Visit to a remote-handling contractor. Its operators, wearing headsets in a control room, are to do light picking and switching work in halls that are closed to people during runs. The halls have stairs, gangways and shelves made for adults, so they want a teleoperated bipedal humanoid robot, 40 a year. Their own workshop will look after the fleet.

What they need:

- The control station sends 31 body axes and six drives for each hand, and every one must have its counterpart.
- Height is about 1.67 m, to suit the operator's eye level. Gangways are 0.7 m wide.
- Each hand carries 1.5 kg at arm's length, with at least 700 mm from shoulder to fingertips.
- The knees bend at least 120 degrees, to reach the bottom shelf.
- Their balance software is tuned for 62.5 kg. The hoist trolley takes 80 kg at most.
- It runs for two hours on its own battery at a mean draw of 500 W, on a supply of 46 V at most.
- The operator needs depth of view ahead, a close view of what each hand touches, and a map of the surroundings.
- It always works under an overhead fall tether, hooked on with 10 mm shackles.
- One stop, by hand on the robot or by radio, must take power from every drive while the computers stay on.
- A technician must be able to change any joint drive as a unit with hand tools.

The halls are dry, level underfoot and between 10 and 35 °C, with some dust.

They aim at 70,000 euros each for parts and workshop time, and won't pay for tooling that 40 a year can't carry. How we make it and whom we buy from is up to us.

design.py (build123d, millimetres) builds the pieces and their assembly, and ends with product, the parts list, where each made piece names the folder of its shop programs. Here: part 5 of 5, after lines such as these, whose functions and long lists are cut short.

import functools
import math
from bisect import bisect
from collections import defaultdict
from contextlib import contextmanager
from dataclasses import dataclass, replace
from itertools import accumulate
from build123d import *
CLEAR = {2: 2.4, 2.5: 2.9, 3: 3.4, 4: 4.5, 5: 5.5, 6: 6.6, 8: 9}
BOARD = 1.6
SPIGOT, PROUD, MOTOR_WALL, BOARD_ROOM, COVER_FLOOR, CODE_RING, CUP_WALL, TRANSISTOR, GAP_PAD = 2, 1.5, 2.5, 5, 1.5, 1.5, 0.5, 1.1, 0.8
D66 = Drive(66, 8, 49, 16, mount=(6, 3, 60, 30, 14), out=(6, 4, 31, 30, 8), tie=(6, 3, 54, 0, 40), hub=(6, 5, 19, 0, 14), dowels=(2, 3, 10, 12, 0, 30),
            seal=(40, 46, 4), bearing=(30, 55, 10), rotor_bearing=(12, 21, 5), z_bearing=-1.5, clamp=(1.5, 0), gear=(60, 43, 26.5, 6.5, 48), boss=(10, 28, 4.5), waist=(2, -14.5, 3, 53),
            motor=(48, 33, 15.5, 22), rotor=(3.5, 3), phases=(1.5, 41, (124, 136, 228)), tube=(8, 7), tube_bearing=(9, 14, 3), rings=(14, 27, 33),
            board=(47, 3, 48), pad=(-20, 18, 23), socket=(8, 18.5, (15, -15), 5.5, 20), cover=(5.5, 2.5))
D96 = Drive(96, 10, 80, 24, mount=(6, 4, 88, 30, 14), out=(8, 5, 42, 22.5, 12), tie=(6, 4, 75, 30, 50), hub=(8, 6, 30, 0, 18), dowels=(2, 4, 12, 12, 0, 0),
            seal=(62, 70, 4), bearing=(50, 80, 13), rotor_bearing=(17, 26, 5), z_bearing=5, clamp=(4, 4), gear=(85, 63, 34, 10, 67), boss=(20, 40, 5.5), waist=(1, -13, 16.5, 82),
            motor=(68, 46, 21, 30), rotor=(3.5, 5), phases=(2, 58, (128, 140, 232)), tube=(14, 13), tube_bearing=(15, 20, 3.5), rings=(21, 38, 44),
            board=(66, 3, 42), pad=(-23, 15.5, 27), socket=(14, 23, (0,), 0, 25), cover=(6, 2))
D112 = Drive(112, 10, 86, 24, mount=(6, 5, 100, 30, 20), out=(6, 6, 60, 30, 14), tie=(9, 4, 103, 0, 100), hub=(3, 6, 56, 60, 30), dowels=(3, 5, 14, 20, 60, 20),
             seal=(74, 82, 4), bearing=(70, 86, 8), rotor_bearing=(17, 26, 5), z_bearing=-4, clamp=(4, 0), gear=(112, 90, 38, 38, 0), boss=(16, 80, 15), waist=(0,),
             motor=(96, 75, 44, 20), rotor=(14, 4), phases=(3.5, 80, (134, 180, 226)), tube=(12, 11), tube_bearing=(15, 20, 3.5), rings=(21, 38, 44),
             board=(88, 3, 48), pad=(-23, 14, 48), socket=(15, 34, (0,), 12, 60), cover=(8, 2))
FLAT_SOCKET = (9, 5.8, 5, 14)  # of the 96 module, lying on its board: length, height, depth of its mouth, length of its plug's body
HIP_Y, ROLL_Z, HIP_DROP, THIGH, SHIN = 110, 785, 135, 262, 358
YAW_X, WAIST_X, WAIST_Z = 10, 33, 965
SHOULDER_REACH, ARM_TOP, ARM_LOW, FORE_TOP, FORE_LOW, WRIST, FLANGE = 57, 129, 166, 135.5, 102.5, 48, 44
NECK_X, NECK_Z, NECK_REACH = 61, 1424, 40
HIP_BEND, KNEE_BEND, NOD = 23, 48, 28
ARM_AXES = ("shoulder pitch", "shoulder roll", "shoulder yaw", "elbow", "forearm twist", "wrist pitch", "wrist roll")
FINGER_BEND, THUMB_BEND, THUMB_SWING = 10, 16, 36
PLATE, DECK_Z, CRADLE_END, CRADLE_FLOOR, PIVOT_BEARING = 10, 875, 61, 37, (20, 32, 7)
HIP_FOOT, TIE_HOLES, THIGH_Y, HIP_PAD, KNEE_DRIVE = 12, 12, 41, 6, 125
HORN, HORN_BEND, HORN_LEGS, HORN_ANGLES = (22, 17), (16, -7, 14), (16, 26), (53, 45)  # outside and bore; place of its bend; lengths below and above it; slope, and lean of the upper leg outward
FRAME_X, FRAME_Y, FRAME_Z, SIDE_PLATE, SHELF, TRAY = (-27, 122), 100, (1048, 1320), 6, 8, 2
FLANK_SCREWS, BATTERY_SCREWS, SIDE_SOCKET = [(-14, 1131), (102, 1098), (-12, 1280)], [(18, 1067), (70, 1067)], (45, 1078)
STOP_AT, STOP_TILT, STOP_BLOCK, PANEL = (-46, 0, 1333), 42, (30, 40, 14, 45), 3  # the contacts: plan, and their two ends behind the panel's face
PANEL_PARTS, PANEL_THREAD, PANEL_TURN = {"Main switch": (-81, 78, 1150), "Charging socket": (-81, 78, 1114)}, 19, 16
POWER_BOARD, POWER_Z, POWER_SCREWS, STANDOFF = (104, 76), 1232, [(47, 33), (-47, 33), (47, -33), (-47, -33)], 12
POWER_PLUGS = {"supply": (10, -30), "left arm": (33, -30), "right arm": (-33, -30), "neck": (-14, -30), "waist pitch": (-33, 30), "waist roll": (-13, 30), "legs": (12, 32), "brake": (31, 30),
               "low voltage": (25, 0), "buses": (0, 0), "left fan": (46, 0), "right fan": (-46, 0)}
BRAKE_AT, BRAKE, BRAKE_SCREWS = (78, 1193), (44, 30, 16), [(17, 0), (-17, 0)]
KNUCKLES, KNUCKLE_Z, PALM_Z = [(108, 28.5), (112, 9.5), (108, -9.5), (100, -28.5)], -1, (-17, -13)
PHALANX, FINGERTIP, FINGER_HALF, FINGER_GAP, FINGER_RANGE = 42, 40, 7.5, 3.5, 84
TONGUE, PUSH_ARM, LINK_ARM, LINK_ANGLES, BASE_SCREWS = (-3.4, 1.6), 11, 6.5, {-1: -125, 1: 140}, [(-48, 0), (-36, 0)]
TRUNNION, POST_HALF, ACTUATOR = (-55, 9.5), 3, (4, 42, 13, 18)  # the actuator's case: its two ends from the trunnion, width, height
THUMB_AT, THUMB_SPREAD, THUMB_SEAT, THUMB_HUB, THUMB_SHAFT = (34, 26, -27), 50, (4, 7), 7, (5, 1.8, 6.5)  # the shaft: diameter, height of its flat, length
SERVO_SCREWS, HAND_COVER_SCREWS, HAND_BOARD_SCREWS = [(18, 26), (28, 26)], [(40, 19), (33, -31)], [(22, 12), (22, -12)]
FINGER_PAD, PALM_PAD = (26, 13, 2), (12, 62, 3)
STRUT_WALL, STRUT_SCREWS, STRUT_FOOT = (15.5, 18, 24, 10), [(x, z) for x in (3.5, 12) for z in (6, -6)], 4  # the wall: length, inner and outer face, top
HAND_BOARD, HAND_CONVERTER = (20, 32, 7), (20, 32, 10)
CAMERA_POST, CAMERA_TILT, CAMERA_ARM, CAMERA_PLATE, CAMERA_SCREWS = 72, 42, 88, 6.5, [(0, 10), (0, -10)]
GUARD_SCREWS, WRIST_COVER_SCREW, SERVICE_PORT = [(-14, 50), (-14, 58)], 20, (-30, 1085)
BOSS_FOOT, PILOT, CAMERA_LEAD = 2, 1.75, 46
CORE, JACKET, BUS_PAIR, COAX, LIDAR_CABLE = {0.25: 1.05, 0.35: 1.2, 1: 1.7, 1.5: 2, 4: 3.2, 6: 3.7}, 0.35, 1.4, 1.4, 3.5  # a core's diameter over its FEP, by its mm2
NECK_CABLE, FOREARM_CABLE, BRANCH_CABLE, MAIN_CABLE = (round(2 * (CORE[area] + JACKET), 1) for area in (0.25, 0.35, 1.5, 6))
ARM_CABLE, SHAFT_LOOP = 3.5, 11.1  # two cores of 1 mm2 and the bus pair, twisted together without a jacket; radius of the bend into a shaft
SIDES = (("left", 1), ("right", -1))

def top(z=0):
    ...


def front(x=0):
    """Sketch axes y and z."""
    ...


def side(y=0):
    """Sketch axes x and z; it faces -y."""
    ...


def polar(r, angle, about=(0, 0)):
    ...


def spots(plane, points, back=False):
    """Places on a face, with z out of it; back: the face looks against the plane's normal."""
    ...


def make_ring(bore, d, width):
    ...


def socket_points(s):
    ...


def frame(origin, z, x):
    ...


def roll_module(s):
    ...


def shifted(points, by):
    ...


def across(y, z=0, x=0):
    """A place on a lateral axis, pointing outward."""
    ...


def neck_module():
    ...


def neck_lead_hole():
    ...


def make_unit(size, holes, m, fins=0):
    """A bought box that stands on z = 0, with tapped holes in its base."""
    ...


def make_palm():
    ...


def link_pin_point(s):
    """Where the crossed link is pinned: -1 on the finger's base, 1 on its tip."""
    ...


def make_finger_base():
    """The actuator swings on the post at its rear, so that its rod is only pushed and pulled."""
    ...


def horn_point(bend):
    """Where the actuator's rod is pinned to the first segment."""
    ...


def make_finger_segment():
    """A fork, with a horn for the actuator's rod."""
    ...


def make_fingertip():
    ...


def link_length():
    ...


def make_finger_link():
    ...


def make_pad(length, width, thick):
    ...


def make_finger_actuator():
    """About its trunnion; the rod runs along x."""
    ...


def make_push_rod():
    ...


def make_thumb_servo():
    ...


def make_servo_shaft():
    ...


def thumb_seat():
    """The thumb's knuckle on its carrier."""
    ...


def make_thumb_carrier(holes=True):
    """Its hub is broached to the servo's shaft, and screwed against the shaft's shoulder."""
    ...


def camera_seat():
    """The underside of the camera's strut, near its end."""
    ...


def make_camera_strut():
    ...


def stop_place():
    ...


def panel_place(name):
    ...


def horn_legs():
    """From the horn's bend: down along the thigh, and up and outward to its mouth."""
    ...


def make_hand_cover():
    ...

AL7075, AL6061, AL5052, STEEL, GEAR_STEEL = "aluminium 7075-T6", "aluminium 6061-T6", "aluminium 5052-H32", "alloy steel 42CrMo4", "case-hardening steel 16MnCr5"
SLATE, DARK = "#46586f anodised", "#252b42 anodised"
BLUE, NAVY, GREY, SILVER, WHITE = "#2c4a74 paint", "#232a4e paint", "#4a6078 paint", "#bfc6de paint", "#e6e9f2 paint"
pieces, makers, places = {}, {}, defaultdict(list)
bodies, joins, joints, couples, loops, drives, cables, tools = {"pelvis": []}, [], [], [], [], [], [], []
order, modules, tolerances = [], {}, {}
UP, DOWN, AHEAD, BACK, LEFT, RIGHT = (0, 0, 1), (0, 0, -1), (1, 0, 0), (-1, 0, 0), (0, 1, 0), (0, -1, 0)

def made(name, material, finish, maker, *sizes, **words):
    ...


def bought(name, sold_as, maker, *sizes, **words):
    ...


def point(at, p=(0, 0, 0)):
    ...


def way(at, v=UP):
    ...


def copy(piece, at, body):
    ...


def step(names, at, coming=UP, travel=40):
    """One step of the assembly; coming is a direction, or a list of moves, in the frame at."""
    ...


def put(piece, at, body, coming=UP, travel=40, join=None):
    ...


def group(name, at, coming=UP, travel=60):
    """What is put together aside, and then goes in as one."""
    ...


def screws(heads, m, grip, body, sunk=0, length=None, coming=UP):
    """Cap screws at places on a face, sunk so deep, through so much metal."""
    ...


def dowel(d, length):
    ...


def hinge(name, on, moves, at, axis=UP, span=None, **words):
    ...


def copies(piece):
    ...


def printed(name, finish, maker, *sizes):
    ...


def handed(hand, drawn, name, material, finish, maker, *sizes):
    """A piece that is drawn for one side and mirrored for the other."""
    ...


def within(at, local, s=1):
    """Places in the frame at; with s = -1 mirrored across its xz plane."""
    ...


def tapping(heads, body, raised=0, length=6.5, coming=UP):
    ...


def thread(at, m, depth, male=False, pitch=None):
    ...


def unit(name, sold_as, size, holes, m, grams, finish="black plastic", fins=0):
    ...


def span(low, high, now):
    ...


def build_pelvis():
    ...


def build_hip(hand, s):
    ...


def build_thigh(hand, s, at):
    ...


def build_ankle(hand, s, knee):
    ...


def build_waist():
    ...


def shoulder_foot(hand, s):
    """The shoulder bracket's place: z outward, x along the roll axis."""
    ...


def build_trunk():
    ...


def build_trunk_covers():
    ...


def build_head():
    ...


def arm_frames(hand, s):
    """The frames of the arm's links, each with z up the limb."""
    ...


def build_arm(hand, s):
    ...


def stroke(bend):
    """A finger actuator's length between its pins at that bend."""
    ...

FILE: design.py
def build_finger(name, at, on, bend):
    first, tip, link, rod, barrel = (f"{name} {n}" for n in ("segment", "tip", "link", "push", "actuator"))
    joint, anchor = polar(PHALANX, -bend), link_pin_point(-1)
    apart = math.dist(joint, anchor)
    corner = math.degrees(math.atan2(anchor[1] - joint[1], anchor[0] - joint[0]) - math.acos((apart ** 2 + LINK_ARM ** 2 - link_length() ** 2) / (2 * apart * LINK_ARM)))
    knot, push = polar(LINK_ARM, corner, joint), horn_point(bend)
    aimed = at * Pos(TRUNNION[0], 0, TRUNNION[1]) * Rot(0, -math.degrees(math.asin((push[1] - TRUNNION[1]) / stroke(bend))), 0)
    pin = lambda p, y: at * across(y, p[1], p[0])
    end = at * Pos(joint[0], 0, joint[1]) * Rot(0, LINK_ANGLES[1] - corner, 0)
    actuator = "micro linear servo actuator with lead screw, encoder and rear clevis, 16 mm stroke, 100 N, 24 V"
    with group(name, at, UP, 25):
        base = put(made("Finger base", AL7075, DARK, make_finger_base), at, on)
        put(dowel(2, 6), pin(anchor, -2.65), on, UP, 10, (base, "press"))
        heading = math.degrees(math.atan2(knot[1] - anchor[1], knot[0] - anchor[0]))
        put(made("Finger link", "stainless steel 304", "steel", make_finger_link), pin(anchor, TONGUE[1] + 0.2) * Rot(0, 0, 90 - heading), link)
        last = put(made("Fingertip", AL7075, SLATE, make_fingertip), end, tip, RIGHT)
        put(dowel(2, 6), pin(knot, -2.65), tip, UP, 10, (last, "press"))
        put(made("Finger pad", "rubber NBR", "grey rubber", make_pad, *FINGER_PAD), end * Pos(11, 0, -7), tip, DOWN, 10, (last, "glue"))
        case = copy(bought("Finger actuator", actuator, make_finger_actuator, finish="steel", grams=19), aimed, barrel)
        ram = copy(bought("Finger actuator rod", actuator, make_push_rod, finish="steel", grams=3), aimed * Pos(stroke(bend), 0, 0), rod)
        step([case, ram], at)
        put(dowel(2, 12), pin(TRUNNION, -6), on, UP, 20, (base, "press"))
        fork = put(made("Finger segment", AL7075, "aluminium", make_finger_segment), at * Rot(0, bend, 0), first)
        for p in ((0, 0), joint):
            put(dowel(3, 14), pin(p, -7), first, UP, 20, (fork, "press"))
        put(dowel(2, 14), pin(push, -7), rod, UP, 20, (ram, "press"))
    screws(within(at, spots(top(-16), BASE_SCREWS, True)), 2, 4, on)
    hinge(barrel, on, barrel, aimed, LEFT)
    joints.append({"name": rod, "type": "slide", "on": barrel, "moves": rod, "at": point(pin(push, 0)), "axis": way(aimed, AHEAD), "range": [round(stroke(b) - stroke(bend), 2) for b in (0, FINGER_RANGE)]})
    hinge(f"{name} knuckle", on, first, at, LEFT)
    hinge(f"{name} middle joint", first, tip, end, LEFT)
    hinge(link, on, link, pin(anchor, 2.5))
    loops.append({"between": [first, rod], "at": point(pin(push, 0)), "axis": way(at, LEFT)})
    loops.append({"between": [link, tip], "at": point(pin(knot, 2.5)), "axis": way(at, LEFT)})
    drives.append({"joint": rod, "by": [case, ram], "rated": 100, "peak": 150, "speed": 17})


def build_hand(hand, s, at):
    """s is 1 for the right hand, whose thumb lies toward +y."""
    body, swing = f"{hand} hand", f"{hand} thumb swing"
    on = lambda local: within(at, local, s)
    palm = put(handed(hand, "right", "palm", AL7075, DARK, make_palm), at, body)
    tools.append({"on": palm, "at": point(at, (80, 0, PALM_Z[0])), "payload_kg": 1.5})
    for name, (x, y) in zip(("index", "middle", "ring", "little"), KNUCKLES):
        build_finger(f"{hand} {name} finger", at * Pos(x, s * y, KNUCKLE_Z), body, FINGER_BEND)
    holes, floor = shifted(HAND_BOARD_SCREWS, (-22, 0)), at * Pos(22, 0, PALM_Z[1])
    put(bought("Hand controller", "six-channel actuator controller 24 V 2 A, CAN", make_unit, HAND_BOARD, holes, CLEAR[2], grams=8, finish="green plastic"), floor, body)
    put(unit("Converter 24 V", "DC-DC converter 48 V to 24 V 50 W, current limited, plugs on the controller", HAND_CONVERTER, holes, 2, 16), floor * Pos(0, 0, HAND_BOARD[2]), body)
    screws(on(spots(top(PALM_Z[0]), HAND_BOARD_SCREWS, True)), 2, 4 + HAND_BOARD[2], body)
    root = at * Pos(THUMB_AT[0], s * THUMB_AT[1], THUMB_AT[2])
    thumb = root * Rot(-90 + s * (90 - THUMB_SWING), 0, 0)
    servo = "micro geared servo actuator with encoder, 1 N m, 24 V"
    lugs = [thread(p, 2, 6) for p in spots(top(PALM_Z[0] - THUMB_AT[2]), shifted(SERVO_SCREWS, (-THUMB_AT[0], -THUMB_AT[1])))]
    pair = [copy(bought("Thumb servo", servo, make_thumb_servo, finish="black plastic", grams=18, threads=lugs), root, body), copy(bought("Thumb servo shaft", servo, make_servo_shaft, finish="steel", grams=2, threads=[thread(front(THUMB_SHAFT[2]).location, 2, 6)]), thumb, swing)]
    step(pair, at, DOWN)
    screws(on(spots(top(PALM_Z[1]), SERVO_SCREWS)), 2, 4, body)
    put(handed(hand, "right", "hand cover", "PA12", "#5c7086 paint", make_hand_cover), at, body)
    tapping(on(spots(top(PALM_Z[0]), HAND_COVER_SCREWS, True)), body, length=9.5)
    put(made("Palm pad", "rubber NBR", "grey rubber", make_pad, *PALM_PAD), at * Pos(78.5, s * 5, PALM_Z[0] - 3), body, DOWN, join=(palm, "glue"))
    hinge(swing, body, swing, root, (-s, 0, 0), span(0, 90, THUMB_SWING))
    drives.append({"joint": swing, "by": pair, "rated": 0.6, "peak": 1, "speed": 110})
    with group(swing, thumb, AHEAD, 8):
        put(made("Thumb carrier", AL7075, SLATE, make_thumb_carrier), thumb, swing)
        build_finger(f"{hand} thumb", thumb * thumb_seat(), swing, THUMB_BEND)
    put(bought("Thumb washer", "large washer DIN 9021 2.2x6x0.8", make_ring, 2.2, 6, 0.8, finish="steel"), thumb * front(THUMB_HUB).location, swing, UP, 10)
    screws([thumb * front(THUMB_HUB + 0.8).location], 2, 2, swing, length=6)
    put(printed("Camera strut", GREY, make_camera_strut), strut := at * Rot(90 - 90 * s, 0, 0), body, LEFT)
    screws(within(strut, spots(side(STRUT_WALL[2] + STRUT_FOOT), STRUT_SCREWS[:2], True)), 3, STRUT_FOOT, body, coming=[(0, 0, 80)])
    screws(within(strut, spots(side(STRUT_WALL[2] + STRUT_FOOT), STRUT_SCREWS[2:], True)), 3, STRUT_FOOT, body, coming=[(0, 0, 28), (4, 0, 0), (0, -80 * s, 0)])
    put(unit("Wrist camera", "short-range depth camera, GMSL2 with power over its coaxial lead", (38, 38, 22), CAMERA_SCREWS, 3, 55, "aluminium"), strut * camera_seat(), body, UP, 10)
    screws(within(strut * camera_seat(), spots(top(-CAMERA_PLATE), CAMERA_SCREWS, True)), 3, CAMERA_PLATE - 3, body, 3)


# ---------------------------------------------------------------- cables
def via(body, at, *stations, s=1):
    """Stations (x, y, z, direction) in the frame at; with s = -1 mirrored."""
    return [[body, point(at, (x, s * y, z)), way(at, (v[0], s * v[1], v[2]))] for x, y, z, v in stations]


def cable(d, *runs, finish="black rubber"):
    cables.append({"d": d, "finish": finish, "through": [p for run in runs for p in run]})


def cores(area, *runs):
    """Where a cable has no jacket: its two cores of so many mm2 side by side, and the bus pair in the groove between them."""
    stations, r = [p for run in runs for p in run], CORE[area] / 2
    groove = math.sqrt((r + BUS_PAIR / 2) ** 2 - r * r)
    beside, strands = Vector(stations[-1][2]).cross(Vector(stations[-2][2])), ([], [], [])
    for body, at, heading in reversed(stations):
        above = Vector(heading).cross(beside).normalized()
        beside = above.cross(Vector(heading))
        for strand, off in zip(strands, (beside * r, beside * -r, above * groove)):
            strand.insert(0, [body, point(Pos(*at), off - above * groove / 2), heading])
    for strand, d, finish in zip(strands, (2 * r, 2 * r, BUS_PAIR), ("red rubber", "black rubber", "black rubber")):
        cable(d, strand, finish=finish)


def plug(name, k=0, turn=0, lift=0):
    """Where a cable leaves a module's plug k; an angled plug's head is turned so far about its socket."""
    s, at, case = modules[name]
    if s is D96:
        return via(case, at, (s.socket[1] + FLAT_SOCKET[0] + FLAT_SOCKET[3], 0, s.z_cover - 3, AHEAD))
    x, y = socket_points(s)[k]
    return via(case, at, (*polar(s.socket[0] / 2, turn, (x, -y)), s.z_rear - s.socket[3] / 2 - 2 * lift, (*polar(1, turn), -lift)))


def outlet(name, pin=0, length=12):
    """From a socket of the power board, out through its plug."""
    y, down = POWER_PLUGS[name]
    return via("trunk", Pos(FRAME_X[0] - TRAY - STANDOFF - BOARD, y, POWER_Z - down + pin), (0, 0, 0, BACK), (-length, 0, 0, BACK))


def arriving(stations):
    return [[body, at, [-c for c in heading]] for body, at, heading in reversed(stations)]


def shaft(name, x=0, y=0):
    """Through a module's hollow shaft, from its rear to its output."""
    s, at, case = modules[name]
    output = next(joint["moves"] for joint in joints if joint["name"] == name)
    return via(case, at, (x, y, s.z_rear, UP)) + via(output, at, (x, y, s.nose + SPIGOT, UP))


def onward(name, k, x=0):
    """From a module's second plug, in a loop, through its shaft."""
    s, at, case = modules[name]
    hand, r = 2 * k - 1, SHAFT_LOOP
    return plug(name, k, 30 * hand * (s is D66)) + via(case, at, (x + 1.3 * r, hand * 2.65 * r, s.z_rear - 0.6 * r, (-1, 0, -0.2)), (x, hand * r, s.z_rear - r, (0, -hand, 0))) + shaft(name, x)

def wire_arm(hand, s):
    top_arm, upper, elbow, forearm, wrist, palm = arm_frames(hand, s)
    own, rear, ahead = lambda name: f"{hand} {name}", int(s < 0), int(s > 0)
    shoulder, yoke, lower, cuff = (functools.partial(via, own(name), at) for name, at in (("shoulder", shoulder_foot(hand, s)), ("shoulder yoke", top_arm), ("forearm", forearm), ("wrist", wrist)))
    trunk, arm, crook = (functools.partial(via, name, at, s=s) for name, at in (("trunk", Location()), (own("upper arm"), upper), (own("elbow yoke"), elbow)))
    grip = palm * frame((0, 0, -FLANGE), RIGHT, DOWN)
    in_hand = functools.partial(via, own("hand"), grip, s=-s)
    window, slot, hole = arm((16, -45, 128, (0.4, -0.6, -1))), crook((14, -24, -54, (-0.3, 1, -0.6))), lower((-38, 0, CAMERA_LEAD, BACK))
    stripped = lower((-34, -5, 14, DOWN))
    cable(ARM_CABLE, outlet(own("arm")), trunk((-70, 41, 1274, (0, 0.7, 1)), (-56, 49, 1286, AHEAD), (-10, 50, 1282, (1, 0, -0.2))), arriving(plug(own("shoulder pitch"), rear, -70 * s)))
    cable(ARM_CABLE, onward(own("shoulder pitch"), ahead), shoulder((-14, 0, 18, BACK), (-38, 3, 19, BACK)), arriving(plug(own("shoulder roll"), 1, 0, 0.5)))
    cable(ARM_CABLE, onward(own("shoulder roll"), 0), yoke((40, 0, 0, AHEAD), (51, 0, -11, DOWN), (51, 0, -30.5, DOWN), (40, 0, -41.5, BACK), (0, 7, -47, (-1, 0, -0.2))), arriving(plug(own("shoulder yaw"), 1, 170)))
    cable(ARM_CABLE, onward(own("shoulder yaw"), 0), arm((5, 0, 147, (0.7, 0, -1))))
    cable(ARM_CABLE, arm((8, 6, 119, DOWN), (-31, 28, 64, (0.4, 1, -1)), (-36.5, 4.5, 35, (-0.5, -1, 0.25)), (-46.5, -26.5, 18, (0, -0.5, -1)), (-45.5, -28, -6, (0, 0.3, -1))), arriving(plug(own("elbow"), rear, -80 * s)))
    cable(FOREARM_CABLE, arm((10, -15, 137, RIGHT)), window)
    cable(5, window, arm((30, -46, 104, (0.4, 0.2, -1)), (35, -42, 62, DOWN), (36, -54, 26, (0.1, -0.7, -1)), (36, -62, -8, (-0.1, 0.5, -1))), crook((24, -42, -35, (-0.35, 0.85, -1))), slot)  # supply and camera lead in one sleeve
    cable(FOREARM_CABLE, slot, arriving(plug(own("forearm twist"), ahead, -160 * s, 0.5)))
    cable(FOREARM_CABLE, onward(own("forearm twist"), rear, 0.9), lower((-2, 0, 90, (-0.4, 0, -1)), (-34, -5, 42, DOWN)), stripped)
    cores(0.35, stripped, cuff((-25, 1, -7, (0.3, 1, -0.2)), (-23.5, 12, 1, UP)), arriving(plug(own("wrist pitch"), 0, -120)))
    cores(0.35, plug(own("wrist pitch"), 1, 120), cuff((-23.5, -14, -10, (0, -0.1, -1)), (-14, -24.5, -44, (0.3, 0.05, -1))), arriving(plug(own("wrist roll"), 1, 120)))
    cores(0.35, plug(own("wrist roll"), 0, -30), cuff((17, -24, -WRIST - 9, UP), (7, -26.6, -WRIST, BACK), (0, -19.5, -WRIST, LEFT)), in_hand((-FLANGE, 0, -27, DOWN), (-37, 0, -34, AHEAD), (1, 0, -30, (1, 0, 0.4)), (7.5, 0, -14, UP), (12, 0, -2, (1, 0, 0.6))))
    cable(COAX, trunk((140, 52, 1150, LEFT), (123.5, 74, 1150, BACK), (113, 72, 1170, UP), (93, 52, 1215, (-1, -0.2, 0.7)), (67, 54, 1231, (0, 0.4, 1))), shaft(own("shoulder pitch"), -2.6),
          shoulder((-14, -4, 19, BACK), (-38, -16, 24, (-1, -0.4, 0.6)), (-52, -22, 48, UP), (-49, -5, 60, (0.3, 1, 0))), shaft(own("shoulder roll"), -2.6),
          yoke((44, 0, 2, AHEAD), (53, -3, -11, DOWN), (52, -3, -31, DOWN), (40, -3, -42, BACK), (10, -1, -44, (-1, 0.1, -0.2))), shaft(own("shoulder yaw"), -2.6), arm((-2, -18, 142, (0, -1, -0.4))), window)
    cable(COAX, slot, shaft(own("forearm twist"), -1.7), lower((-2, 3, 92, (-0.4, 0, -1))), hole)
    behind = [(-50, 16, -4, (1, 1, -0.4)), (0, 46, -22, AHEAD), (50, 22, -24, (1, -0.6, -0.6))] if hand == "right" else [(-56, 30, -14, DOWN)]
    cable(3.5, hole, lower((-68, 0, 24, DOWN)), cuff(*behind), in_hand((-8, 96, -16, (0.7, 1, -0.4)), (*point(camera_seat(), (-19, -10, 10)), (*polar(1, CAMERA_TILT - 8), 0.9))))  # the camera lead's sleeved loop
    for x, y in KNUCKLES:
        cable(1, in_hand((32, y / 2.5, -8, (1, y / 66, 0.3)), (x + TRUNNION[0] + ACTUATOR[0], y - math.copysign(4.6, y), -1.5, (1, y / 36, 0.35))))
    cable(1, in_hand((12, 2, -9, (-1, 0, -1)), (10, 1, -16, DOWN), (14, 19.5, -26, LEFT)))
    thumb = grip * Pos(THUMB_AT[0], -s * THUMB_AT[1], THUMB_AT[2]) * Rot(-90 - s * (90 - THUMB_SWING), 0, 0) * thumb_seat()
    cable(1, in_hand((10, 32.5, -29, (-0.6, 1, 0))), via(own("thumb actuator"), thumb, (-48, 0, 12.4, (0.5, 0, -1))))


def wire_leg(hand, s):
    own, sleeve = lambda name: f"{hand} {name}", "#46688c plastic"
    at = Pos(0, s * HIP_Y, ROLL_Z - HIP_DROP) * Rot(0, -HIP_BEND, 0)
    shin, cap = at * Pos(0, 0, -THIGH) * Rot(0, KNEE_BEND, 0), roll_module(s) * Pos(0, 0, D96.z_rear)
    pelvis, cradle, thigh = (functools.partial(via, name, place, s=s) for name, place in (("pelvis", Location()), (own("hip cradle"), Location()), (own("thigh"), at)))
    horn, snout = via("pelvis", cap, (69, 0, 52, DOWN)), thigh((-17, 63, -52, (-0.5, -0.3, -0.8)))
    lower, upper = within(at, [side(-THIGH_Y - PLATE - HIP_PAD).location * leg for leg in horn_legs()], -s)
    foot, mouth = via(own("thigh"), lower, (0, 0, HORN_LEGS[0], UP)), via(own("thigh"), upper, (0, 0, HORN_LEGS[1], DOWN))
    _, hip, bracket = modules[own("hip pitch")]
    cable(14, pelvis((14, 110, 861, (0, 1, -0.3)), (4, 163, 830, (-0.75, 0.75, -1)), (-42, 175, 809, BACK)), horn, finish=sleeve)
    cable(BRANCH_CABLE, horn, via("pelvis", cap, (63, 0, 15.5, (-0.45, 0, -1))), arriving(plug(own("hip roll"))))
    stripped = cradle((42, 122, 843, AHEAD))
    cable(BRANCH_CABLE, pelvis((-8, 80, 864, BACK), (-32, 92, 848, (0, 1, -0.6))), cradle((0, 122, 842, AHEAD)), stripped)
    cores(1.5, stripped, cradle((57.5, 116, 832, (0, -0.55, -1))), arriving(plug(own("hip yaw"))))
    # The harness is 380 long. In bends of three diameters it needs 349 with the thigh 104 degrees back, and 373 if the hip yaws or rolls as well
    cable(14, pelvis((36, 110, 861, (0.1, 1, -0.1)), (22, 230, 858, (-0.2, 1, 0)), (16, 290, 792, (0.1, 0, -1))), mouth, finish=sleeve)
    cores(4, mouth, thigh((14, 73, -1, (-1, -0.8, -0.1)), (0, 51, 0, RIGHT)), via(bracket, hip, (0, 0, D112.z_rear, DOWN), (11, 0, D112.z_rear - 11, AHEAD)), arriving(plug(own("hip pitch"), 0, 180, 0.3)))
    cable(10, mouth, foot, snout, finish=sleeve)
    cores(4, snout, thigh((-25, 45, -65, (-0.1, -1, -0.1)), (-28, -64, -62, (0.3, -1, -0.25))), arriving(plug(own("knee crank"), 0, -46 * s)))
    cable(BRANCH_CABLE, snout, thigh((-32, 46, -69, (-0.25, -1, -0.2)), (-34, -62, -71, RIGHT), (-33, -78, -87, DOWN), (-28, -77, -169, DOWN), (-34, -44, -202, (-0.2, 1, -0.4)), (-50, 22, -238, (-0.3, 0, -1))),
          via(own("shin"), shin, (-46, 6 * s, -56, DOWN)), arriving(plug(own("upper ankle crank"), int(s < 0), 180)))
    cable(BRANCH_CABLE, plug(own("upper ankle crank"), int(s > 0)), arriving(plug(own("lower ankle crank"), int(s > 0), 180)))


def wire_supply():
    trunk, red = functools.partial(via, "trunk", Location()), "red rubber"
    over = lambda y, z, name, x=-74: trunk((-26, y, z, BACK), (-56, y, z, BACK), (x, (y + POWER_PLUGS[name][0]) / 2, (z + POWER_Z - POWER_PLUGS[name][1]) / 2,
                                                                                (0, POWER_PLUGS[name][0] - y, POWER_Z - POWER_PLUGS[name][1] - z))) + arriving(outlet(name))
    cable(8, trunk((96, 0, 1201, UP), (96, 0, 1262, UP)), finish=red)  # battery plus to the contactor
    cable(8, trunk((81, 17, 1286, BACK), (38, 17, 1286, BACK)), finish=red)  # contactor to the fuse block
    cable(8, trunk((20, 12, 1201, UP), (20, 12, 1276, UP)))  # battery minus
    for pin, colour in ((2, red), (-2, "black rubber")):  # to the power board
        cable(CORE[6], via("trunk", Pos(0, -pin, pin / 2), (2, 28, 1300, BACK), (-26, 28, 1294, BACK), (-55, 36, 1298, (-1, 0.3, -0.15)), (-78, 25, 1274, (0.2, -0.95, -1))), arriving(outlet("supply", pin)), finish=colour)
    for name, (_, y, z) in PANEL_PARTS.items():
        cable(3, via("trunk", panel_place(name), (0, 0, -28, DOWN)), trunk((-20, y - 6, z, AHEAD)))
    cable(2.5, trunk((100, -38, 1201, UP), (100, -38, 1290, UP)))  # the battery's fused outlet to the converter
    cable(3, outlet("brake"), trunk((-66, 46, 1200, LEFT), (FRAME_X[0] - TRAY - BRAKE[2], 62, 1198, AHEAD)))
    for hand, s in SIDES:
        for pin, colour in ((1.25, red), (-1.25, "black rubber")):  # fans
            cable(1.5, outlet(f"{hand} fan", pin), via("trunk", Pos(0, 0, pin), (-62, 52, 1228, (0, 1, -0.6)), (-56, 57.5, 1222, AHEAD), (FRAME_X[0] - TRAY - 10, 57.5, 1222, AHEAD), s=s), finish=colour)
        cable(3, trunk((SIDE_SOCKET[0], 98.3, SIDE_SOCKET[1], AHEAD), (94, 95, SIDE_SOCKET[1], AHEAD), (121, 86, 1095, (1, -0.3, 0.3)), (140, 52, 1100, RIGHT), s=s))  # service sockets
        cable(2, via("trunk", stop_place(), (0, 4, -STOP_BLOCK[3], DOWN), s=s), trunk((-7, 4, 1280, (0.3, 0, -1)), (6, 4, 1269, AHEAD), (81, 4, 1269, AHEAD), s=s))  # stop button in the contactor's coil
    cable(2, trunk((142, -70, 1250, RIGHT), (142, -88, 1268, (-0.3, 0, 1)), (123, -84, 1279, BACK), (114, -70, 1277, LEFT), (114, -24, 1274, LEFT)))  # the coil's 12 V, through the radio stop
    cable(3, trunk((100, -74, 1298, (0.3, -1, -0.5)), (123, -84, 1286, AHEAD), (146, -82, 1274, (0.3, 0, -1)), (148, -70, 1260, LEFT)))  # 12 V to the control unit
    cable(2.5, trunk((74, -46, 1298, BACK)), over(-42, 1294, "low voltage", -80))  # 12 V for the fans
    cable(3, trunk((140, 20, 1184, DOWN), (140, 20, 1168, DOWN)))  # vision computer
    cable(3, trunk((142, 70, 1196, LEFT), (142, 92, 1180, DOWN), (123, 88, 1164, BACK), (100, 95, 1160, BACK), (-10, 95, 1132, BACK), (-30, 86, 1132, (-1, -0.6, 0)), (-44, 57, 1132, RIGHT)))  # motion computer
    cable(3, trunk((142, 70, 1258, LEFT), (142, 84, 1272, (-0.3, 0, 1)), (123, 84, 1284, BACK), (10, 64, 1288, (-1, -0.3, 0))), over(56, 1288, "buses", -76))  # seven buses
    cable(5, trunk((-65, *SERVICE_PORT, BACK), (-112, *SERVICE_PORT, BACK), (-142, -30, 1050, (-0.1, 0, -1)), (-164, -30, 905, (-0.15, 0, -1))))


def wire_head():
    trunk, neck, head = (functools.partial(via, *place) for place in (("trunk", Location()), ("neck", Pos(NECK_X, 0, NECK_Z)), ("head", Pos(NECK_X, 0, NECK_Z) * Rot(0, NOD, 0))))
    nape = lambda x: neck((x, -12, -26.5, RIGHT), (4 * x, -30, -12, UP)) + head((-16, x - 24, 26, (-0.3, 0.2, 1)), (-18, x - 14, 54, (-0.2, 0, 1)), (-27, x - 12, 100, UP), (-15, x - 12, 130, (0.8, 0, 0.6)))
    post = via("trunk", neck_module() * neck_lead_hole(), (-1, 0, -4, (1, 0, 1)), (12, 0, 0, AHEAD), (54, 0, 0, AHEAD))
    cable(NECK_CABLE, outlet("neck"), trunk((-65, -15, 1272, UP), (-56, -17, 1281.5, (1, -0.1, 0.1)), (-24, -18, 1278, (1, 0, -0.2)), (36, -12, 1272, AHEAD), (48, -10, 1300, UP), (57, -10.5, 1323, (0.2, -0.05, 1))), arriving(plug("neck yaw", 1, 140, 0.5)))
    cable(NECK_CABLE, plug("neck yaw", 0, -160, 0.5), trunk((65.5, -2, 1326.5, (0.1, -1, -0.25)), (56.5, -12, 1323, (-1, -0.15, 0.05))), post,
          neck((-20.5, -20, -26, (0.35, -0.5, 1)), (-11.5, -40, 3.5, (0.2, 0, 1)), (-1, -35, 11.5, (1, 0.5, -0.1))), arriving(plug("neck pitch", 0, -160, 0.5)))  # up beside the post, and in a loop that lets the neck turn
    cable(COAX, trunk((140, -52, 1158, RIGHT), (123.5, -80, 1160, BACK), (116, -70, 1180, (0, 0.6, 1)), (74, -14, 1250, (-0.4, 0.4, 1))), shaft("neck yaw", 1.8), nape(-2),
          head((14, -14, 174, (1, 0, 0.6)), (98, -12, 152, (1, 0, -0.6)), (108, -10, 126, DOWN)))  # stereo camera
    cable(LIDAR_CABLE, trunk((148, 70, 1264, LEFT), (146, 81.5, 1276, (-0.3, -0.05, 1)), (123, 80, 1287, BACK), (70, 30, 1298, (-0.3, -1, 0.1))), shaft("neck yaw", -0.8), nape(1), head((13.9, -8, 152, (1, 0.2, 0.4))))


def wire_waist():
    trunk, waist, pelvis = (functools.partial(via, name, Location()) for name in ("trunk", "waist", "pelvis"))
    fork, tie = pelvis((68, 22, 822, (-0.25, 0.4, 1))), trunk((-56, -76, 1180, DOWN))
    cable(BRANCH_CABLE, outlet("waist roll"), trunk((-74, -36, 1196, (0, -1, -0.3)), (-62, -63, 1160, (0.3, 0, -1)), (-44, -62, 1060, DOWN)), via("waist cradle", Location(), (-39, -56.5, 990, (-0.15, -0.4, -1)), (-22.5, -59.5, 967, (1, -0.3, -0.15))), arriving(plug("waist roll")))
    cable(BRANCH_CABLE, outlet("waist pitch"), trunk((-70, -47, 1195, (0, -1, -0.5)), (-52, -64, 1165, (0.3, 0, -1)), (-38, -66, 1060, DOWN), (-42, -40, 1020, (0, 0, -1))),
          waist((-44, -70, 996, RIGHT), (-34, -124, 970, (0.3, -1, -0.3))), arriving(plug("waist pitch")))
    cable(2.5, outlet("legs"), trunk((-78, -16, 1192, RIGHT), (-68, -66, 1190, (0.6, -1, -0.2))), tie)  # the legs' two buses
    cable(10, trunk((12, -38, 1284, (-0.5, -1, 0.1)), (-25, -57, 1286, (-1, 0.05, -0.1)), (-59, -72, 1245, (0.1, -0.05, -1))), tie, trunk((-56, -76, 1062, DOWN)),
          waist((-56, -10, 1004, (0, 1, -0.4)), (-52, 54, 952, DOWN), (-43, 23, 915, (0.35, -1, -0.25)), (-19, 2, 911, (1, -0.2, -0.1))), pelvis((YAW_X + 1, 0, 878, DOWN), (YAW_X + 1, 0, 790, DOWN), (42, 4, 759, (1, 0.2, 0)), (73, 12, 790, (0, 0.2, 1))), fork)  # both legs' cores, through the waist's shaft
    cable(MAIN_CABLE, fork, pelvis((38, 74, 866, (-0.3, 1, 0.2))))
    cable(MAIN_CABLE, fork, pelvis((58, -2, 857, (-0.05, -1, 0)), (38, -74, 866, (-0.3, -1, 0.2))))
    cable(2, trunk((-48, -26, 1069, DOWN)), waist((-48, -4, 1006, (0, 1, -0.4)), (-44, 48, 952, DOWN), (-36, 26, 908, (0.4, -1, -0.5)), (-12, 2, 903, (1, -0.3, 0))),
          pelvis((YAW_X - 5.2, 0, 888, DOWN), (YAW_X - 5.2, 0, 790, DOWN), (42, -4, 752, AHEAD), (84, -10, 810, UP), (84, -10, 861, UP)))  # inertial unit
    cable(BRANCH_CABLE, pelvis((48, -82, 866, AHEAD), (75, -40, 830, (0.3, 0.8, -1)), (74, -12, 804, (-0.4, 1, -0.4))), arriving(plug("waist yaw")))


def align_gearing():
    """A module's rotor, carrier and planets count their turns in the sense of its joint."""
    named = {joint["name"]: joint for joint in joints}
    for couple in couples:
        follower, leader = named[couple["follows"]], named[couple["drive"]]
        follower["axis"] = [-c if couple.get("unit") and leader["moves"] == follower["on"] else c for c in leader["axis"]]


def assemble():
    build_pelvis()
    for hand, s in SIDES:
        build_ankle(hand, s, build_thigh(hand, s, build_hip(hand, s)))
    build_waist()
    build_trunk()
    build_trunk_covers()
    build_head()
    for hand, s in SIDES:
        build_arm(hand, s)
        wire_arm(hand, s)
        wire_leg(hand, s)
    wire_supply()
    wire_head()
    wire_waist()
    align_gearing()


def grasp(hand, travel):
    return {**{f"{hand} {name} finger push": travel for name in ("index", "middle", "ring", "little")}, f"{hand} thumb push": travel / 3, f"{hand} thumb swing": 9 * travel}


def stride(hand, lift):
    return {f"{hand} hip pitch": 35 * lift, f"{hand} knee crank": 45 * lift, f"{hand} hip roll": 10 * lift, f"{hand} hip yaw": 15 * lift, f"{hand} upper ankle crank": -35 * lift, f"{hand} lower ankle crank": -25 * lift}


def reach(hand, *angles):
    return {f"{hand} {axis}": angle for axis, angle in zip(ARM_AXES, angles or [0] * 7)}


REST = {**reach("left"), **reach("right"), **stride("right", 0), "waist yaw": 0, "waist pitch": 0, "waist roll": 0}
MOVES = [
    (1, {**REST, **reach("right", 12, -8, -10, -15, 25, 10, 0), **stride("right", 0.5), "waist pitch": 8, "neck pitch": -8}),
    (0.7, {**stride("right", 0), **grasp("right", 5)}),
    (1.4, {**reach("right", 10, 5, -45, 50, -70, -15, 15), **reach("left", 15, 15, -50, 30, 30, -15, -20), "waist pitch": 0, "waist yaw": -30, "waist roll": 3, "neck pitch": -32, "neck yaw": -25}),
    (0.6, grasp("right", 0)),
    (1.1, {**REST, **stride("right", 1), "waist yaw": 18, "neck yaw": 0}),
    (0.7, {**REST, "neck pitch": 0})]
SHOW = [{"move": pose, "seconds": seconds} for (seconds, _), pose in zip(MOVES, accumulate((move for _, move in MOVES), lambda held, move: held | move))]

if __name__ == "__main__":
    assemble()
    assembly = Compound(children=[
        *copies("Pelvis deck"),  # Pelvis deck
        *copies("Pelvis back plate"),  # Pelvis back plate
        *copies("Screw M5x14, thread lock"),  # Screw M5x14, thread lock
        *copies("Bearing housing 96"),  # Bearing housing 96
        *copies("Dowel 4x12"),  # Dowel 4x12
        *copies("Outer shim 96"),  # Outer shim 96
        *copies("Output bearing 96 inner ring"),  # Output bearing 96 inner ring
        *copies("Output bearing 96 outer ring"),  # Output bearing 96 outer ring
        *copies("Output flange 96"),  # Output flange 96
        *copies("Cable tube 96"),  # Cable tube 96
        *copies("Inner shim 96"),  # Inner shim 96
        *copies("Clamp ring 96"),  # Clamp ring 96
        *copies("Flexspline 96"),  # Flexspline 96
        *copies("Screw M6x18, thread lock"),  # Screw M6x18, thread lock
        *copies("Circular spline 96"),  # Circular spline 96
        *copies("Motor housing 96"),  # Motor housing 96
        *copies("Stator 96"),  # Stator 96
        *copies("Bearing 6803 inner ring"),  # Bearing 6803 inner ring
        *copies("Bearing 6803 outer ring"),  # Bearing 6803 outer ring
        *copies("Rotor shaft 96"),  # Rotor shaft 96
        *copies("Rotor 96"),  # Rotor 96
        *copies("Motor encoder ring 96"),  # Motor encoder ring 96
        *copies("Wave generator 96"),  # Wave generator 96
        *copies("Encoder hub 96"),  # Encoder hub 96
        *copies("Output encoder ring 96"),  # Output encoder ring 96
        *copies("Driver board 66"),  # Driver board 66
        *copies("Drive socket 14"),  # Drive socket 14
        *copies("Screw M2x5, thread lock"),  # Screw M2x5, thread lock
        *copies("Rear cover 96"),  # Rear cover 96
        *copies("Tube bearing ET2015 inner ring"),  # Tube bearing ET2015 inner ring
        *copies("Tube bearing ET2015 outer ring"),  # Tube bearing ET2015 outer ring
        *copies("Thermal pad 96"),  # Thermal pad 96
        *copies("Screw M4x50, thread lock"),  # Screw M4x50, thread lock
        *copies("Screw M4x14, thread lock"),  # Screw M4x14, thread lock
        *copies("Lip seal 96"),  # Lip seal 96
        *copies("Drive plug 14"),  # Drive plug 14
        *copies("Inertial unit"),  # Inertial unit
        *copies("Screw M3x12, thread lock"),  # Screw M3x12, thread lock
        *copies("Leg junction box"),  # Leg junction box
        *copies("Flexspline 96, ratio 80"),  # Flexspline 96, ratio 80
        *copies("Circular spline 96, ratio 80"),  # Circular spline 96, ratio 80
        *copies("Wave generator 96, ratio 80"),  # Wave generator 96, ratio 80
        *copies("Hip roll cap"),  # Hip roll cap
        *copies("Screw M3x8, thread lock"),  # Screw M3x8, thread lock
        *copies("Cradle"),  # Cradle
        *copies("Screw M5x12, thread lock"),  # Screw M5x12, thread lock
        *copies("Left pivot lug"),  # Left pivot lug
        *copies("Bearing 6804 inner ring"),  # Bearing 6804 inner ring
        *copies("Bearing 6804 outer ring"),  # Bearing 6804 outer ring
        *copies("Pelvis truss"),  # Pelvis truss
        *copies("Screw M4x12, thread lock"),  # Screw M4x12, thread lock
        *copies("Hip bracket"),  # Hip bracket
        *copies("Screw M5x20, thread lock"),  # Screw M5x20, thread lock
        *copies("Bearing housing 112"),  # Bearing housing 112
        *copies("Dowel 5x20"),  # Dowel 5x20
        *copies("Dowel 5x14"),  # Dowel 5x14
        *copies("Outer shim 112"),  # Outer shim 112
        *copies("Output bearing 112 inner ring"),  # Output bearing 112 inner ring
        *copies("Output bearing 112 outer ring"),  # Output bearing 112 outer ring
        *copies("Retainer 112"),  # Retainer 112
        *copies("Output flange 112"),  # Output flange 112
        *copies("Lip seal 112"),  # Lip seal 112
        *copies("Cable tube 112"),  # Cable tube 112
        *copies("Inner shim 112"),  # Inner shim 112
        *copies("Clamp ring 112"),  # Clamp ring 112
        *copies("Planet pin"),  # Planet pin
        *copies("Ring gear"),  # Ring gear
        *copies("Thrust washer 16"),  # Thrust washer 16
        *copies("Output planet gear"),  # Output planet gear
        *copies("Needle bearing 16x22"),  # Needle bearing 16x22
        *copies("Output carrier"),  # Output carrier
        *copies("Screw M6x30, thread lock"),  # Screw M6x30, thread lock
        *copies("Thrust washer 12"),  # Thrust washer 12
        *copies("Planet carrier"),  # Planet carrier
        *copies("Second sun gear"),  # Second sun gear
        *copies("Hardened pin 8x15"),  # Hardened pin 8x15
        *copies("Thrust washer 8"),  # Thrust washer 8
        *copies("Planet gear"),  # Planet gear
        *copies("Needle bearing 8x12"),  # Needle bearing 8x12
        *copies("Carrier cheek"),  # Carrier cheek
        *copies("Motor housing 112"),  # Motor housing 112
        *copies("Stator 112"),  # Stator 112
        *copies("Rotor shaft 112"),  # Rotor shaft 112
        *copies("Rotor 112"),  # Rotor 112
        *copies("Motor encoder ring 112"),  # Motor encoder ring 112
        *copies("First sun gear"),  # First sun gear
        *copies("Encoder hub 112"),  # Encoder hub 112
        *copies("Output encoder ring 112"),  # Output encoder ring 112
        *copies("Driver board 88"),  # Driver board 88
        *copies("Drive socket 15"),  # Drive socket 15
        *copies("Rear cover 112"),  # Rear cover 112
        *copies("Thermal pad 112"),  # Thermal pad 112
        *copies("Screw M4x100, thread lock"),  # Screw M4x100, thread lock
        *copies("Drive plug 15"),  # Drive plug 15
        *copies("Left thigh"),  # Left thigh
        *copies("Screw M6x14, thread lock"),  # Screw M6x14, thread lock
        *copies("Thigh web"),  # Thigh web
        *copies("Dowel 8x20"),  # Dowel 8x20
        *copies("Shin"),  # Shin
        *copies("Left knee shaft"),  # Left knee shaft
        *copies("Knee bearing inner ring"),  # Knee bearing inner ring
        *copies("Knee bearing outer ring"),  # Knee bearing outer ring
        *copies("Knee spacer"),  # Knee spacer
        *copies("Knee key"),  # Knee key
        *copies("Left knee cheek"),  # Left knee cheek
        *copies("Knee shaft cap"),  # Knee shaft cap
        *copies("Screw M6x12, thread lock"),  # Screw M6x12, thread lock
        *copies("Knee crank"),  # Knee crank
        *copies("Crank pin sleeve"),  # Crank pin sleeve
        *copies("Knee rod"),  # Knee rod
        *copies("Knee rod bush"),  # Knee rod bush
        *copies("Crank pin cap"),  # Crank pin cap
        *copies("Screw M3x6, thread lock"),  # Screw M3x6, thread lock
        *copies("Left knee cover"),  # Left knee cover
        *copies("Tapping screw 2.2x9.5"),  # Tapping screw 2.2x9.5
        *copies("Knee cap"),  # Knee cap
        *copies("Tapping screw 2.2x6.5"),  # Tapping screw 2.2x6.5
        *copies("Left cable guide"),  # Left cable guide
        *copies("Screw M4x10, thread lock"),  # Screw M4x10, thread lock
        *copies("Needle bearing 10x14"),  # Needle bearing 10x14
        *copies("Ankle thrust washer"),  # Ankle thrust washer
        *copies("Ankle cross"),  # Ankle cross
        *copies("Hardened pin 10x50"),  # Hardened pin 10x50
        *copies("Foot"),  # Foot
        *copies("Ankle heel post"),  # Ankle heel post
        *copies("Screw M5x16, thread lock"),  # Screw M5x16, thread lock
        *copies("Ankle toe post"),  # Ankle toe post
        *copies("Heel pad"),  # Heel pad
        *copies("Toe pad"),  # Toe pad
        *copies("Hardened pin 10x26"),  # Hardened pin 10x26
        *copies("Bearing housing 66 short"),  # Bearing housing 66 short
        *copies("Dowel 3x12"),  # Dowel 3x12
        *copies("Dowel 3x10"),  # Dowel 3x10
        *copies("Outer shim 66"),  # Outer shim 66
        *copies("Output bearing 66 inner ring"),  # Output bearing 66 inner ring
        *copies("Output bearing 66 outer ring"),  # Output bearing 66 outer ring
        *copies("Retainer 66"),  # Retainer 66
        *copies("Output flange 66"),  # Output flange 66
        *copies("Lip seal 66"),  # Lip seal 66
        *copies("Cable tube 66 short"),  # Cable tube 66 short
        *copies("Inner shim 66"),  # Inner shim 66
        *copies("Ankle reducer output ring"),  # Ankle reducer output ring
        *copies("Screw M5x10, thread lock"),  # Screw M5x10, thread lock
        *copies("Ankle reducer ring"),  # Ankle reducer ring
        *copies("Ankle reducer carrier"),  # Ankle reducer carrier
        *copies("Motor housing 66"),  # Motor housing 66
        *copies("Stator 66"),  # Stator 66
        *copies("Bearing 6801 inner ring"),  # Bearing 6801 inner ring
        *copies("Bearing 6801 outer ring"),  # Bearing 6801 outer ring
        *copies("Rotor shaft 66"),  # Rotor shaft 66
        *copies("Rotor 66"),  # Rotor 66
        *copies("Motor encoder ring 66"),  # Motor encoder ring 66
        *copies("Ankle reducer sun"),  # Ankle reducer sun
        *copies("Encoder hub 66"),  # Encoder hub 66
        *copies("Output encoder ring 66"),  # Output encoder ring 66
        *copies("Driver board 47"),  # Driver board 47
        *copies("Drive socket 8"),  # Drive socket 8
        *copies("Rear cover 66"),  # Rear cover 66
        *copies("Tube bearing 679 inner ring"),  # Tube bearing 679 inner ring
        *copies("Tube bearing 679 outer ring"),  # Tube bearing 679 outer ring
        *copies("Thermal pad 66"),  # Thermal pad 66
        *copies("Screw M3x40, thread lock"),  # Screw M3x40, thread lock
        *copies("Screw M3x14, thread lock"),  # Screw M3x14, thread lock
        *copies("Drive plug 8"),  # Drive plug 8
        *copies("Ankle crank"),  # Ankle crank
        *copies("Screw M4x8, thread lock"),  # Screw M4x8, thread lock
        *copies("Upper ankle rod"),  # Upper ankle rod
        *copies("Rod end"),  # Rod end
        *copies("Rod end ball"),  # Rod end ball
        *copies("Jam nut M6"),  # Jam nut M6
        *copies("Screw M6x25, thread lock"),  # Screw M6x25, thread lock
        *copies("Lower ankle rod"),  # Lower ankle rod
        *copies("Right pivot lug"),  # Right pivot lug
        *copies("Right thigh"),  # Right thigh
        *copies("Right knee shaft"),  # Right knee shaft
        *copies("Right knee cheek"),  # Right knee cheek
        *copies("Right knee cover"),  # Right knee cover
        *copies("Right cable guide"),  # Right cable guide
        *copies("Waist base"),  # Waist base
        *copies("Waist drive upright"),  # Waist drive upright
        *copies("Waist bearing upright"),  # Waist bearing upright
        *copies("Spine"),  # Spine
        *copies("Trunk floor"),  # Trunk floor
        *copies("Trunk side plate"),  # Trunk side plate
        *copies("Service socket"),  # Service socket
        *copies("Shoulder mount"),  # Shoulder mount
        *copies("Screw M4x20, thread lock"),  # Screw M4x20, thread lock
        *copies("Bearing housing 66"),  # Bearing housing 66
        *copies("Cable tube 66"),  # Cable tube 66
        *copies("Clamp ring 66"),  # Clamp ring 66
        *copies("Flexspline 66, ratio 100"),  # Flexspline 66, ratio 100
        *copies("Circular spline 66, ratio 100"),  # Circular spline 66, ratio 100
        *copies("Wave generator 66, ratio 100"),  # Wave generator 66, ratio 100
        *copies("Trunk top plate"),  # Trunk top plate
        *copies("Contactor"),  # Contactor
        *copies("Fuse block"),  # Fuse block
        *copies("Converter 12 V"),  # Converter 12 V
        *copies("Lifting eye"),  # Lifting eye
        *copies("Battery"),  # Battery
        *copies("Rear tray"),  # Rear tray
        *copies("Motion computer"),  # Motion computer
        *copies("Board spacer"),  # Board spacer
        *copies("Power board"),  # Power board
        *copies("Braking resistor"),  # Braking resistor
        *copies("Fan"),  # Fan
        *copies("Front tray"),  # Front tray
        *copies("Vision computer"),  # Vision computer
        *copies("Control unit"),  # Control unit
        *copies("Neck post"),  # Neck post
        *copies("Bearing housing 46 wide"),  # Bearing housing 46 wide
        *copies("Dowel 2x6"),  # Dowel 2x6
        *copies("Outer shim 46 wide"),  # Outer shim 46 wide
        *copies("Output bearing 46 wide inner ring"),  # Output bearing 46 wide inner ring
        *copies("Output bearing 46 wide outer ring"),  # Output bearing 46 wide outer ring
        *copies("Output flange 46 wide"),  # Output flange 46 wide
        *copies("Cable tube 46 wide"),  # Cable tube 46 wide
        *copies("Inner shim 46 wide"),  # Inner shim 46 wide
        *copies("Clamp ring 46 wide"),  # Clamp ring 46 wide
        *copies("Flexspline 46 wide"),  # Flexspline 46 wide
        *copies("Screw M2.5x10, thread lock"),  # Screw M2.5x10, thread lock
        *copies("Circular spline 46"),  # Circular spline 46
        *copies("Motor housing 46"),  # Motor housing 46
        *copies("Stator 46"),  # Stator 46
        *copies("Rotor bearing MR128 inner ring"),  # Rotor bearing MR128 inner ring
        *copies("Rotor bearing MR128 outer ring"),  # Rotor bearing MR128 outer ring
        *copies("Rotor shaft 46"),  # Rotor shaft 46
        *copies("Rotor 46"),  # Rotor 46
        *copies("Motor encoder ring 46"),  # Motor encoder ring 46
        *copies("Wave generator 46"),  # Wave generator 46
        *copies("Encoder hub 46 wide"),  # Encoder hub 46 wide
        *copies("Output encoder ring 46"),  # Output encoder ring 46
        *copies("Driver board 29"),  # Driver board 29
        *copies("Drive socket 6"),  # Drive socket 6
        *copies("Rear cover 46"),  # Rear cover 46
        *copies("Tube bearing MR117 inner ring"),  # Tube bearing MR117 inner ring
        *copies("Tube bearing MR117 outer ring"),  # Tube bearing MR117 outer ring
        *copies("Screw M2x30, thread lock"),  # Screw M2x30, thread lock
        *copies("Lip seal 46"),  # Lip seal 46
        *copies("Drive plug 6"),  # Drive plug 6
        *copies("Screw M3x10, thread lock"),  # Screw M3x10, thread lock
        *copies("Rear apron"),  # Rear apron
        *copies("Back shell"),  # Back shell
        *copies("Stop button"),  # Stop button
        *copies("Stop button nut"),  # Stop button nut
        *copies("Stop button contacts"),  # Stop button contacts
        *copies("Main switch"),  # Main switch
        *copies("Panel nut"),  # Panel nut
        *copies("Charging socket"),  # Charging socket
        *copies("Chest shell"),  # Chest shell
        *copies("Neck collar"),  # Neck collar
        *copies("Left flank"),  # Left flank
        *copies("Hip cover"),  # Hip cover
        *copies("Right flank"),  # Right flank
        *copies("Neck bracket"),  # Neck bracket
        *copies("Head frame"),  # Head frame
        *copies("Screw M2.5x8, thread lock"),  # Screw M2.5x8, thread lock
        *copies("Left head shell"),  # Left head shell
        *copies("Sensor bracket"),  # Sensor bracket
        *copies("Stereo camera"),  # Stereo camera
        *copies("Lidar"),  # Lidar
        *copies("Right head shell"),  # Right head shell
        *copies("Visor"),  # Visor
        *copies("Left visor frame"),  # Left visor frame
        *copies("Right visor frame"),  # Right visor frame
        *copies("Shoulder bracket"),  # Shoulder bracket
        *copies("Shoulder yoke"),  # Shoulder yoke
        *copies("Upper arm link"),  # Upper arm link
        *copies("Arm junction box"),  # Arm junction box
        *copies("Screw M2x20, thread lock"),  # Screw M2x20, thread lock
        *copies("Flexspline 66"),  # Flexspline 66
        *copies("Circular spline 66"),  # Circular spline 66
        *copies("Wave generator 66"),  # Wave generator 66
        *copies("Left elbow guard"),  # Left elbow guard
        *copies("Tapping screw 2.2x13"),  # Tapping screw 2.2x13
        *copies("Elbow yoke"),  # Elbow yoke
        *copies("Forearm link"),  # Forearm link
        *copies("Wrist link"),  # Wrist link
        *copies("Bearing housing 46"),  # Bearing housing 46
        *copies("Dowel 2x8"),  # Dowel 2x8
        *copies("Outer shim 46"),  # Outer shim 46
        *copies("Output bearing 46 inner ring"),  # Output bearing 46 inner ring
        *copies("Output bearing 46 outer ring"),  # Output bearing 46 outer ring
        *copies("Retainer 46"),  # Retainer 46
        *copies("Output flange 46"),  # Output flange 46
        *copies("Cable tube 46"),  # Cable tube 46
        *copies("Inner shim 46"),  # Inner shim 46
        *copies("Flexspline 46"),  # Flexspline 46
        *copies("Encoder hub 46"),  # Encoder hub 46
        *copies("Wrist inner cover"),  # Wrist inner cover
        *copies("Screw M2.5x6, thread lock"),  # Screw M2.5x6, thread lock
        *copies("Wrist outer cover"),  # Wrist outer cover
        *copies("Left palm"),  # Left palm
        *copies("Finger base"),  # Finger base
        *copies("Finger link"),  # Finger link
        *copies("Fingertip"),  # Fingertip
        *copies("Finger pad"),  # Finger pad
        *copies("Finger actuator"),  # Finger actuator
        *copies("Finger actuator rod"),  # Finger actuator rod
        *copies("Dowel 2x12"),  # Dowel 2x12
        *copies("Finger segment"),  # Finger segment
        *copies("Dowel 3x14"),  # Dowel 3x14
        *copies("Dowel 2x14"),  # Dowel 2x14
        *copies("Screw M2x8, thread lock"),  # Screw M2x8, thread lock
        *copies("Hand controller"),  # Hand controller
        *copies("Converter 24 V"),  # Converter 24 V
        *copies("Screw M2x14, thread lock"),  # Screw M2x14, thread lock
        *copies("Thumb servo"),  # Thumb servo
        *copies("Thumb servo shaft"),  # Thumb servo shaft
        *copies("Left hand cover"),  # Left hand cover
        *copies("Palm pad"),  # Palm pad
        *copies("Thumb carrier"),  # Thumb carrier
        *copies("Thumb washer"),  # Thumb washer
        *copies("Screw M2x6, thread lock"),  # Screw M2x6, thread lock
        *copies("Camera strut"),  # Camera strut
        *copies("Wrist camera"),  # Wrist camera
        *copies("Hand adapter"),  # Hand adapter
        *copies("Shoulder front cover"),  # Shoulder front cover
        *copies("Shoulder rear cover"),  # Shoulder rear cover
        *copies("Left upper arm inner cover"),  # Left upper arm inner cover
        *copies("Left upper arm outer cover"),  # Left upper arm outer cover
        *copies("Left elbow inner cover"),  # Left elbow inner cover
        *copies("Left elbow outer cover"),  # Left elbow outer cover
        *copies("Forearm front cover"),  # Forearm front cover
        *copies("Forearm rear cover"),  # Forearm rear cover
        *copies("Right elbow guard"),  # Right elbow guard
        *copies("Right palm"),  # Right palm
        *copies("Right hand cover"),  # Right hand cover
        *copies("Right upper arm inner cover"),  # Right upper arm inner cover
        *copies("Right upper arm outer cover"),  # Right upper arm outer cover
        *copies("Right elbow inner cover"),  # Right elbow inner cover
        *copies("Right elbow outer cover"),  # Right elbow outer cover
    ])
    product = {
        "name": "Teleoperated bipedal humanoid robot", "yearly": 40, "balances": True,
        # Ranges are the controller's, and the modules have no hard stops. It also keeps links apart: the thigh meets the hip roll module 104 degrees back,
        #   the arm meets the trunk 16 degrees in, and waist, neck and ankle reach their ends one axis at a time.
        "pieces": pieces, "bodies": bodies, "joins": joins, "joints": joints, "couples": couples, "loops": loops, "drives": drives, "tools": tools, "tolerances": tolerances,
        # Battery, 33 to 46 V, 150 A fuse: the key switch on the back works its disconnect, and the socket under that charges it.
        # Drive rail: battery, 150 A contactor, fuse block with 60 A slow for each leg and for the power board. The stop button and the radio stop break the contactor's coil.
        # Legs: 6 mm2 through the waist's shaft to each junction box, whose fused outlets feed hip pitch and knee (4 mm2, 40 A), hip roll, hip yaw, waist yaw and the ankles (1.5 mm2, 20 A).
        # Power board: waist pitch and waist roll 20 A (1.5 mm2), each arm 15 A (1 mm2), neck 5 A (0.25 mm2); above 49 V its chopper loads the rail with the braking resistor.
        # Arms: from socket to socket through the hollow shafts to the junction box, then the elbow, and behind 5 A the forearm (0.35 mm2) and the hand.
        # Phase currents, rated / peak, and what the driver gives: 112 modules 44 / 136 A of 50 / 150; 96, 22 / 47 of 25 / 60; 66, 12 / 35 of 14 / 35; 46, 1.5 / 3.5 of 3 / 6.
        #   The supply cores, in FEP, carry only the power: a knee at its peak torque and 300 degrees a second draws 75 A, for a tenth of a second.
        # Each hybrid cable carries both poles and a CAN pair. Contacts go into their plugs after the cable is threaded; each bus ends in a terminated plug.
        #   The 5.3 bore of a forearm twist takes its cable and the camera's (3.1 + 1.4), that of the neck yaw the lidar's and the camera's (3.5 + 1.4); the neck pitch's passes outside.
        # Each module's own driver board feeds its motor through the stator's three soldered leads and reads its two encoder rings. There are no brakes.
        #   On the made boards the output's sensor gives the joint's angle at power-up, and the motor's commutates and counts on from it; both are calibrated when the module is run in.
        # 24 V, 2 A: a converter on the drive rail in each hand, for its controller, five linear actuators and the thumb servo; the stop button cuts these too.
        # 12 V, 12 A: converter on the battery's fused outlet, for control unit, both computers, lidar, fans and contactor coil.
        # The three cameras have signal and power on a coaxial lead from the vision computer; the inertial unit has 5 V and its bus from the motion computer.
        "cables": cables, "order": order, "show": SHOW,
        "spec": {"grams": 62500, "volts": 46, "watts": 500, "run_hours": 2}}
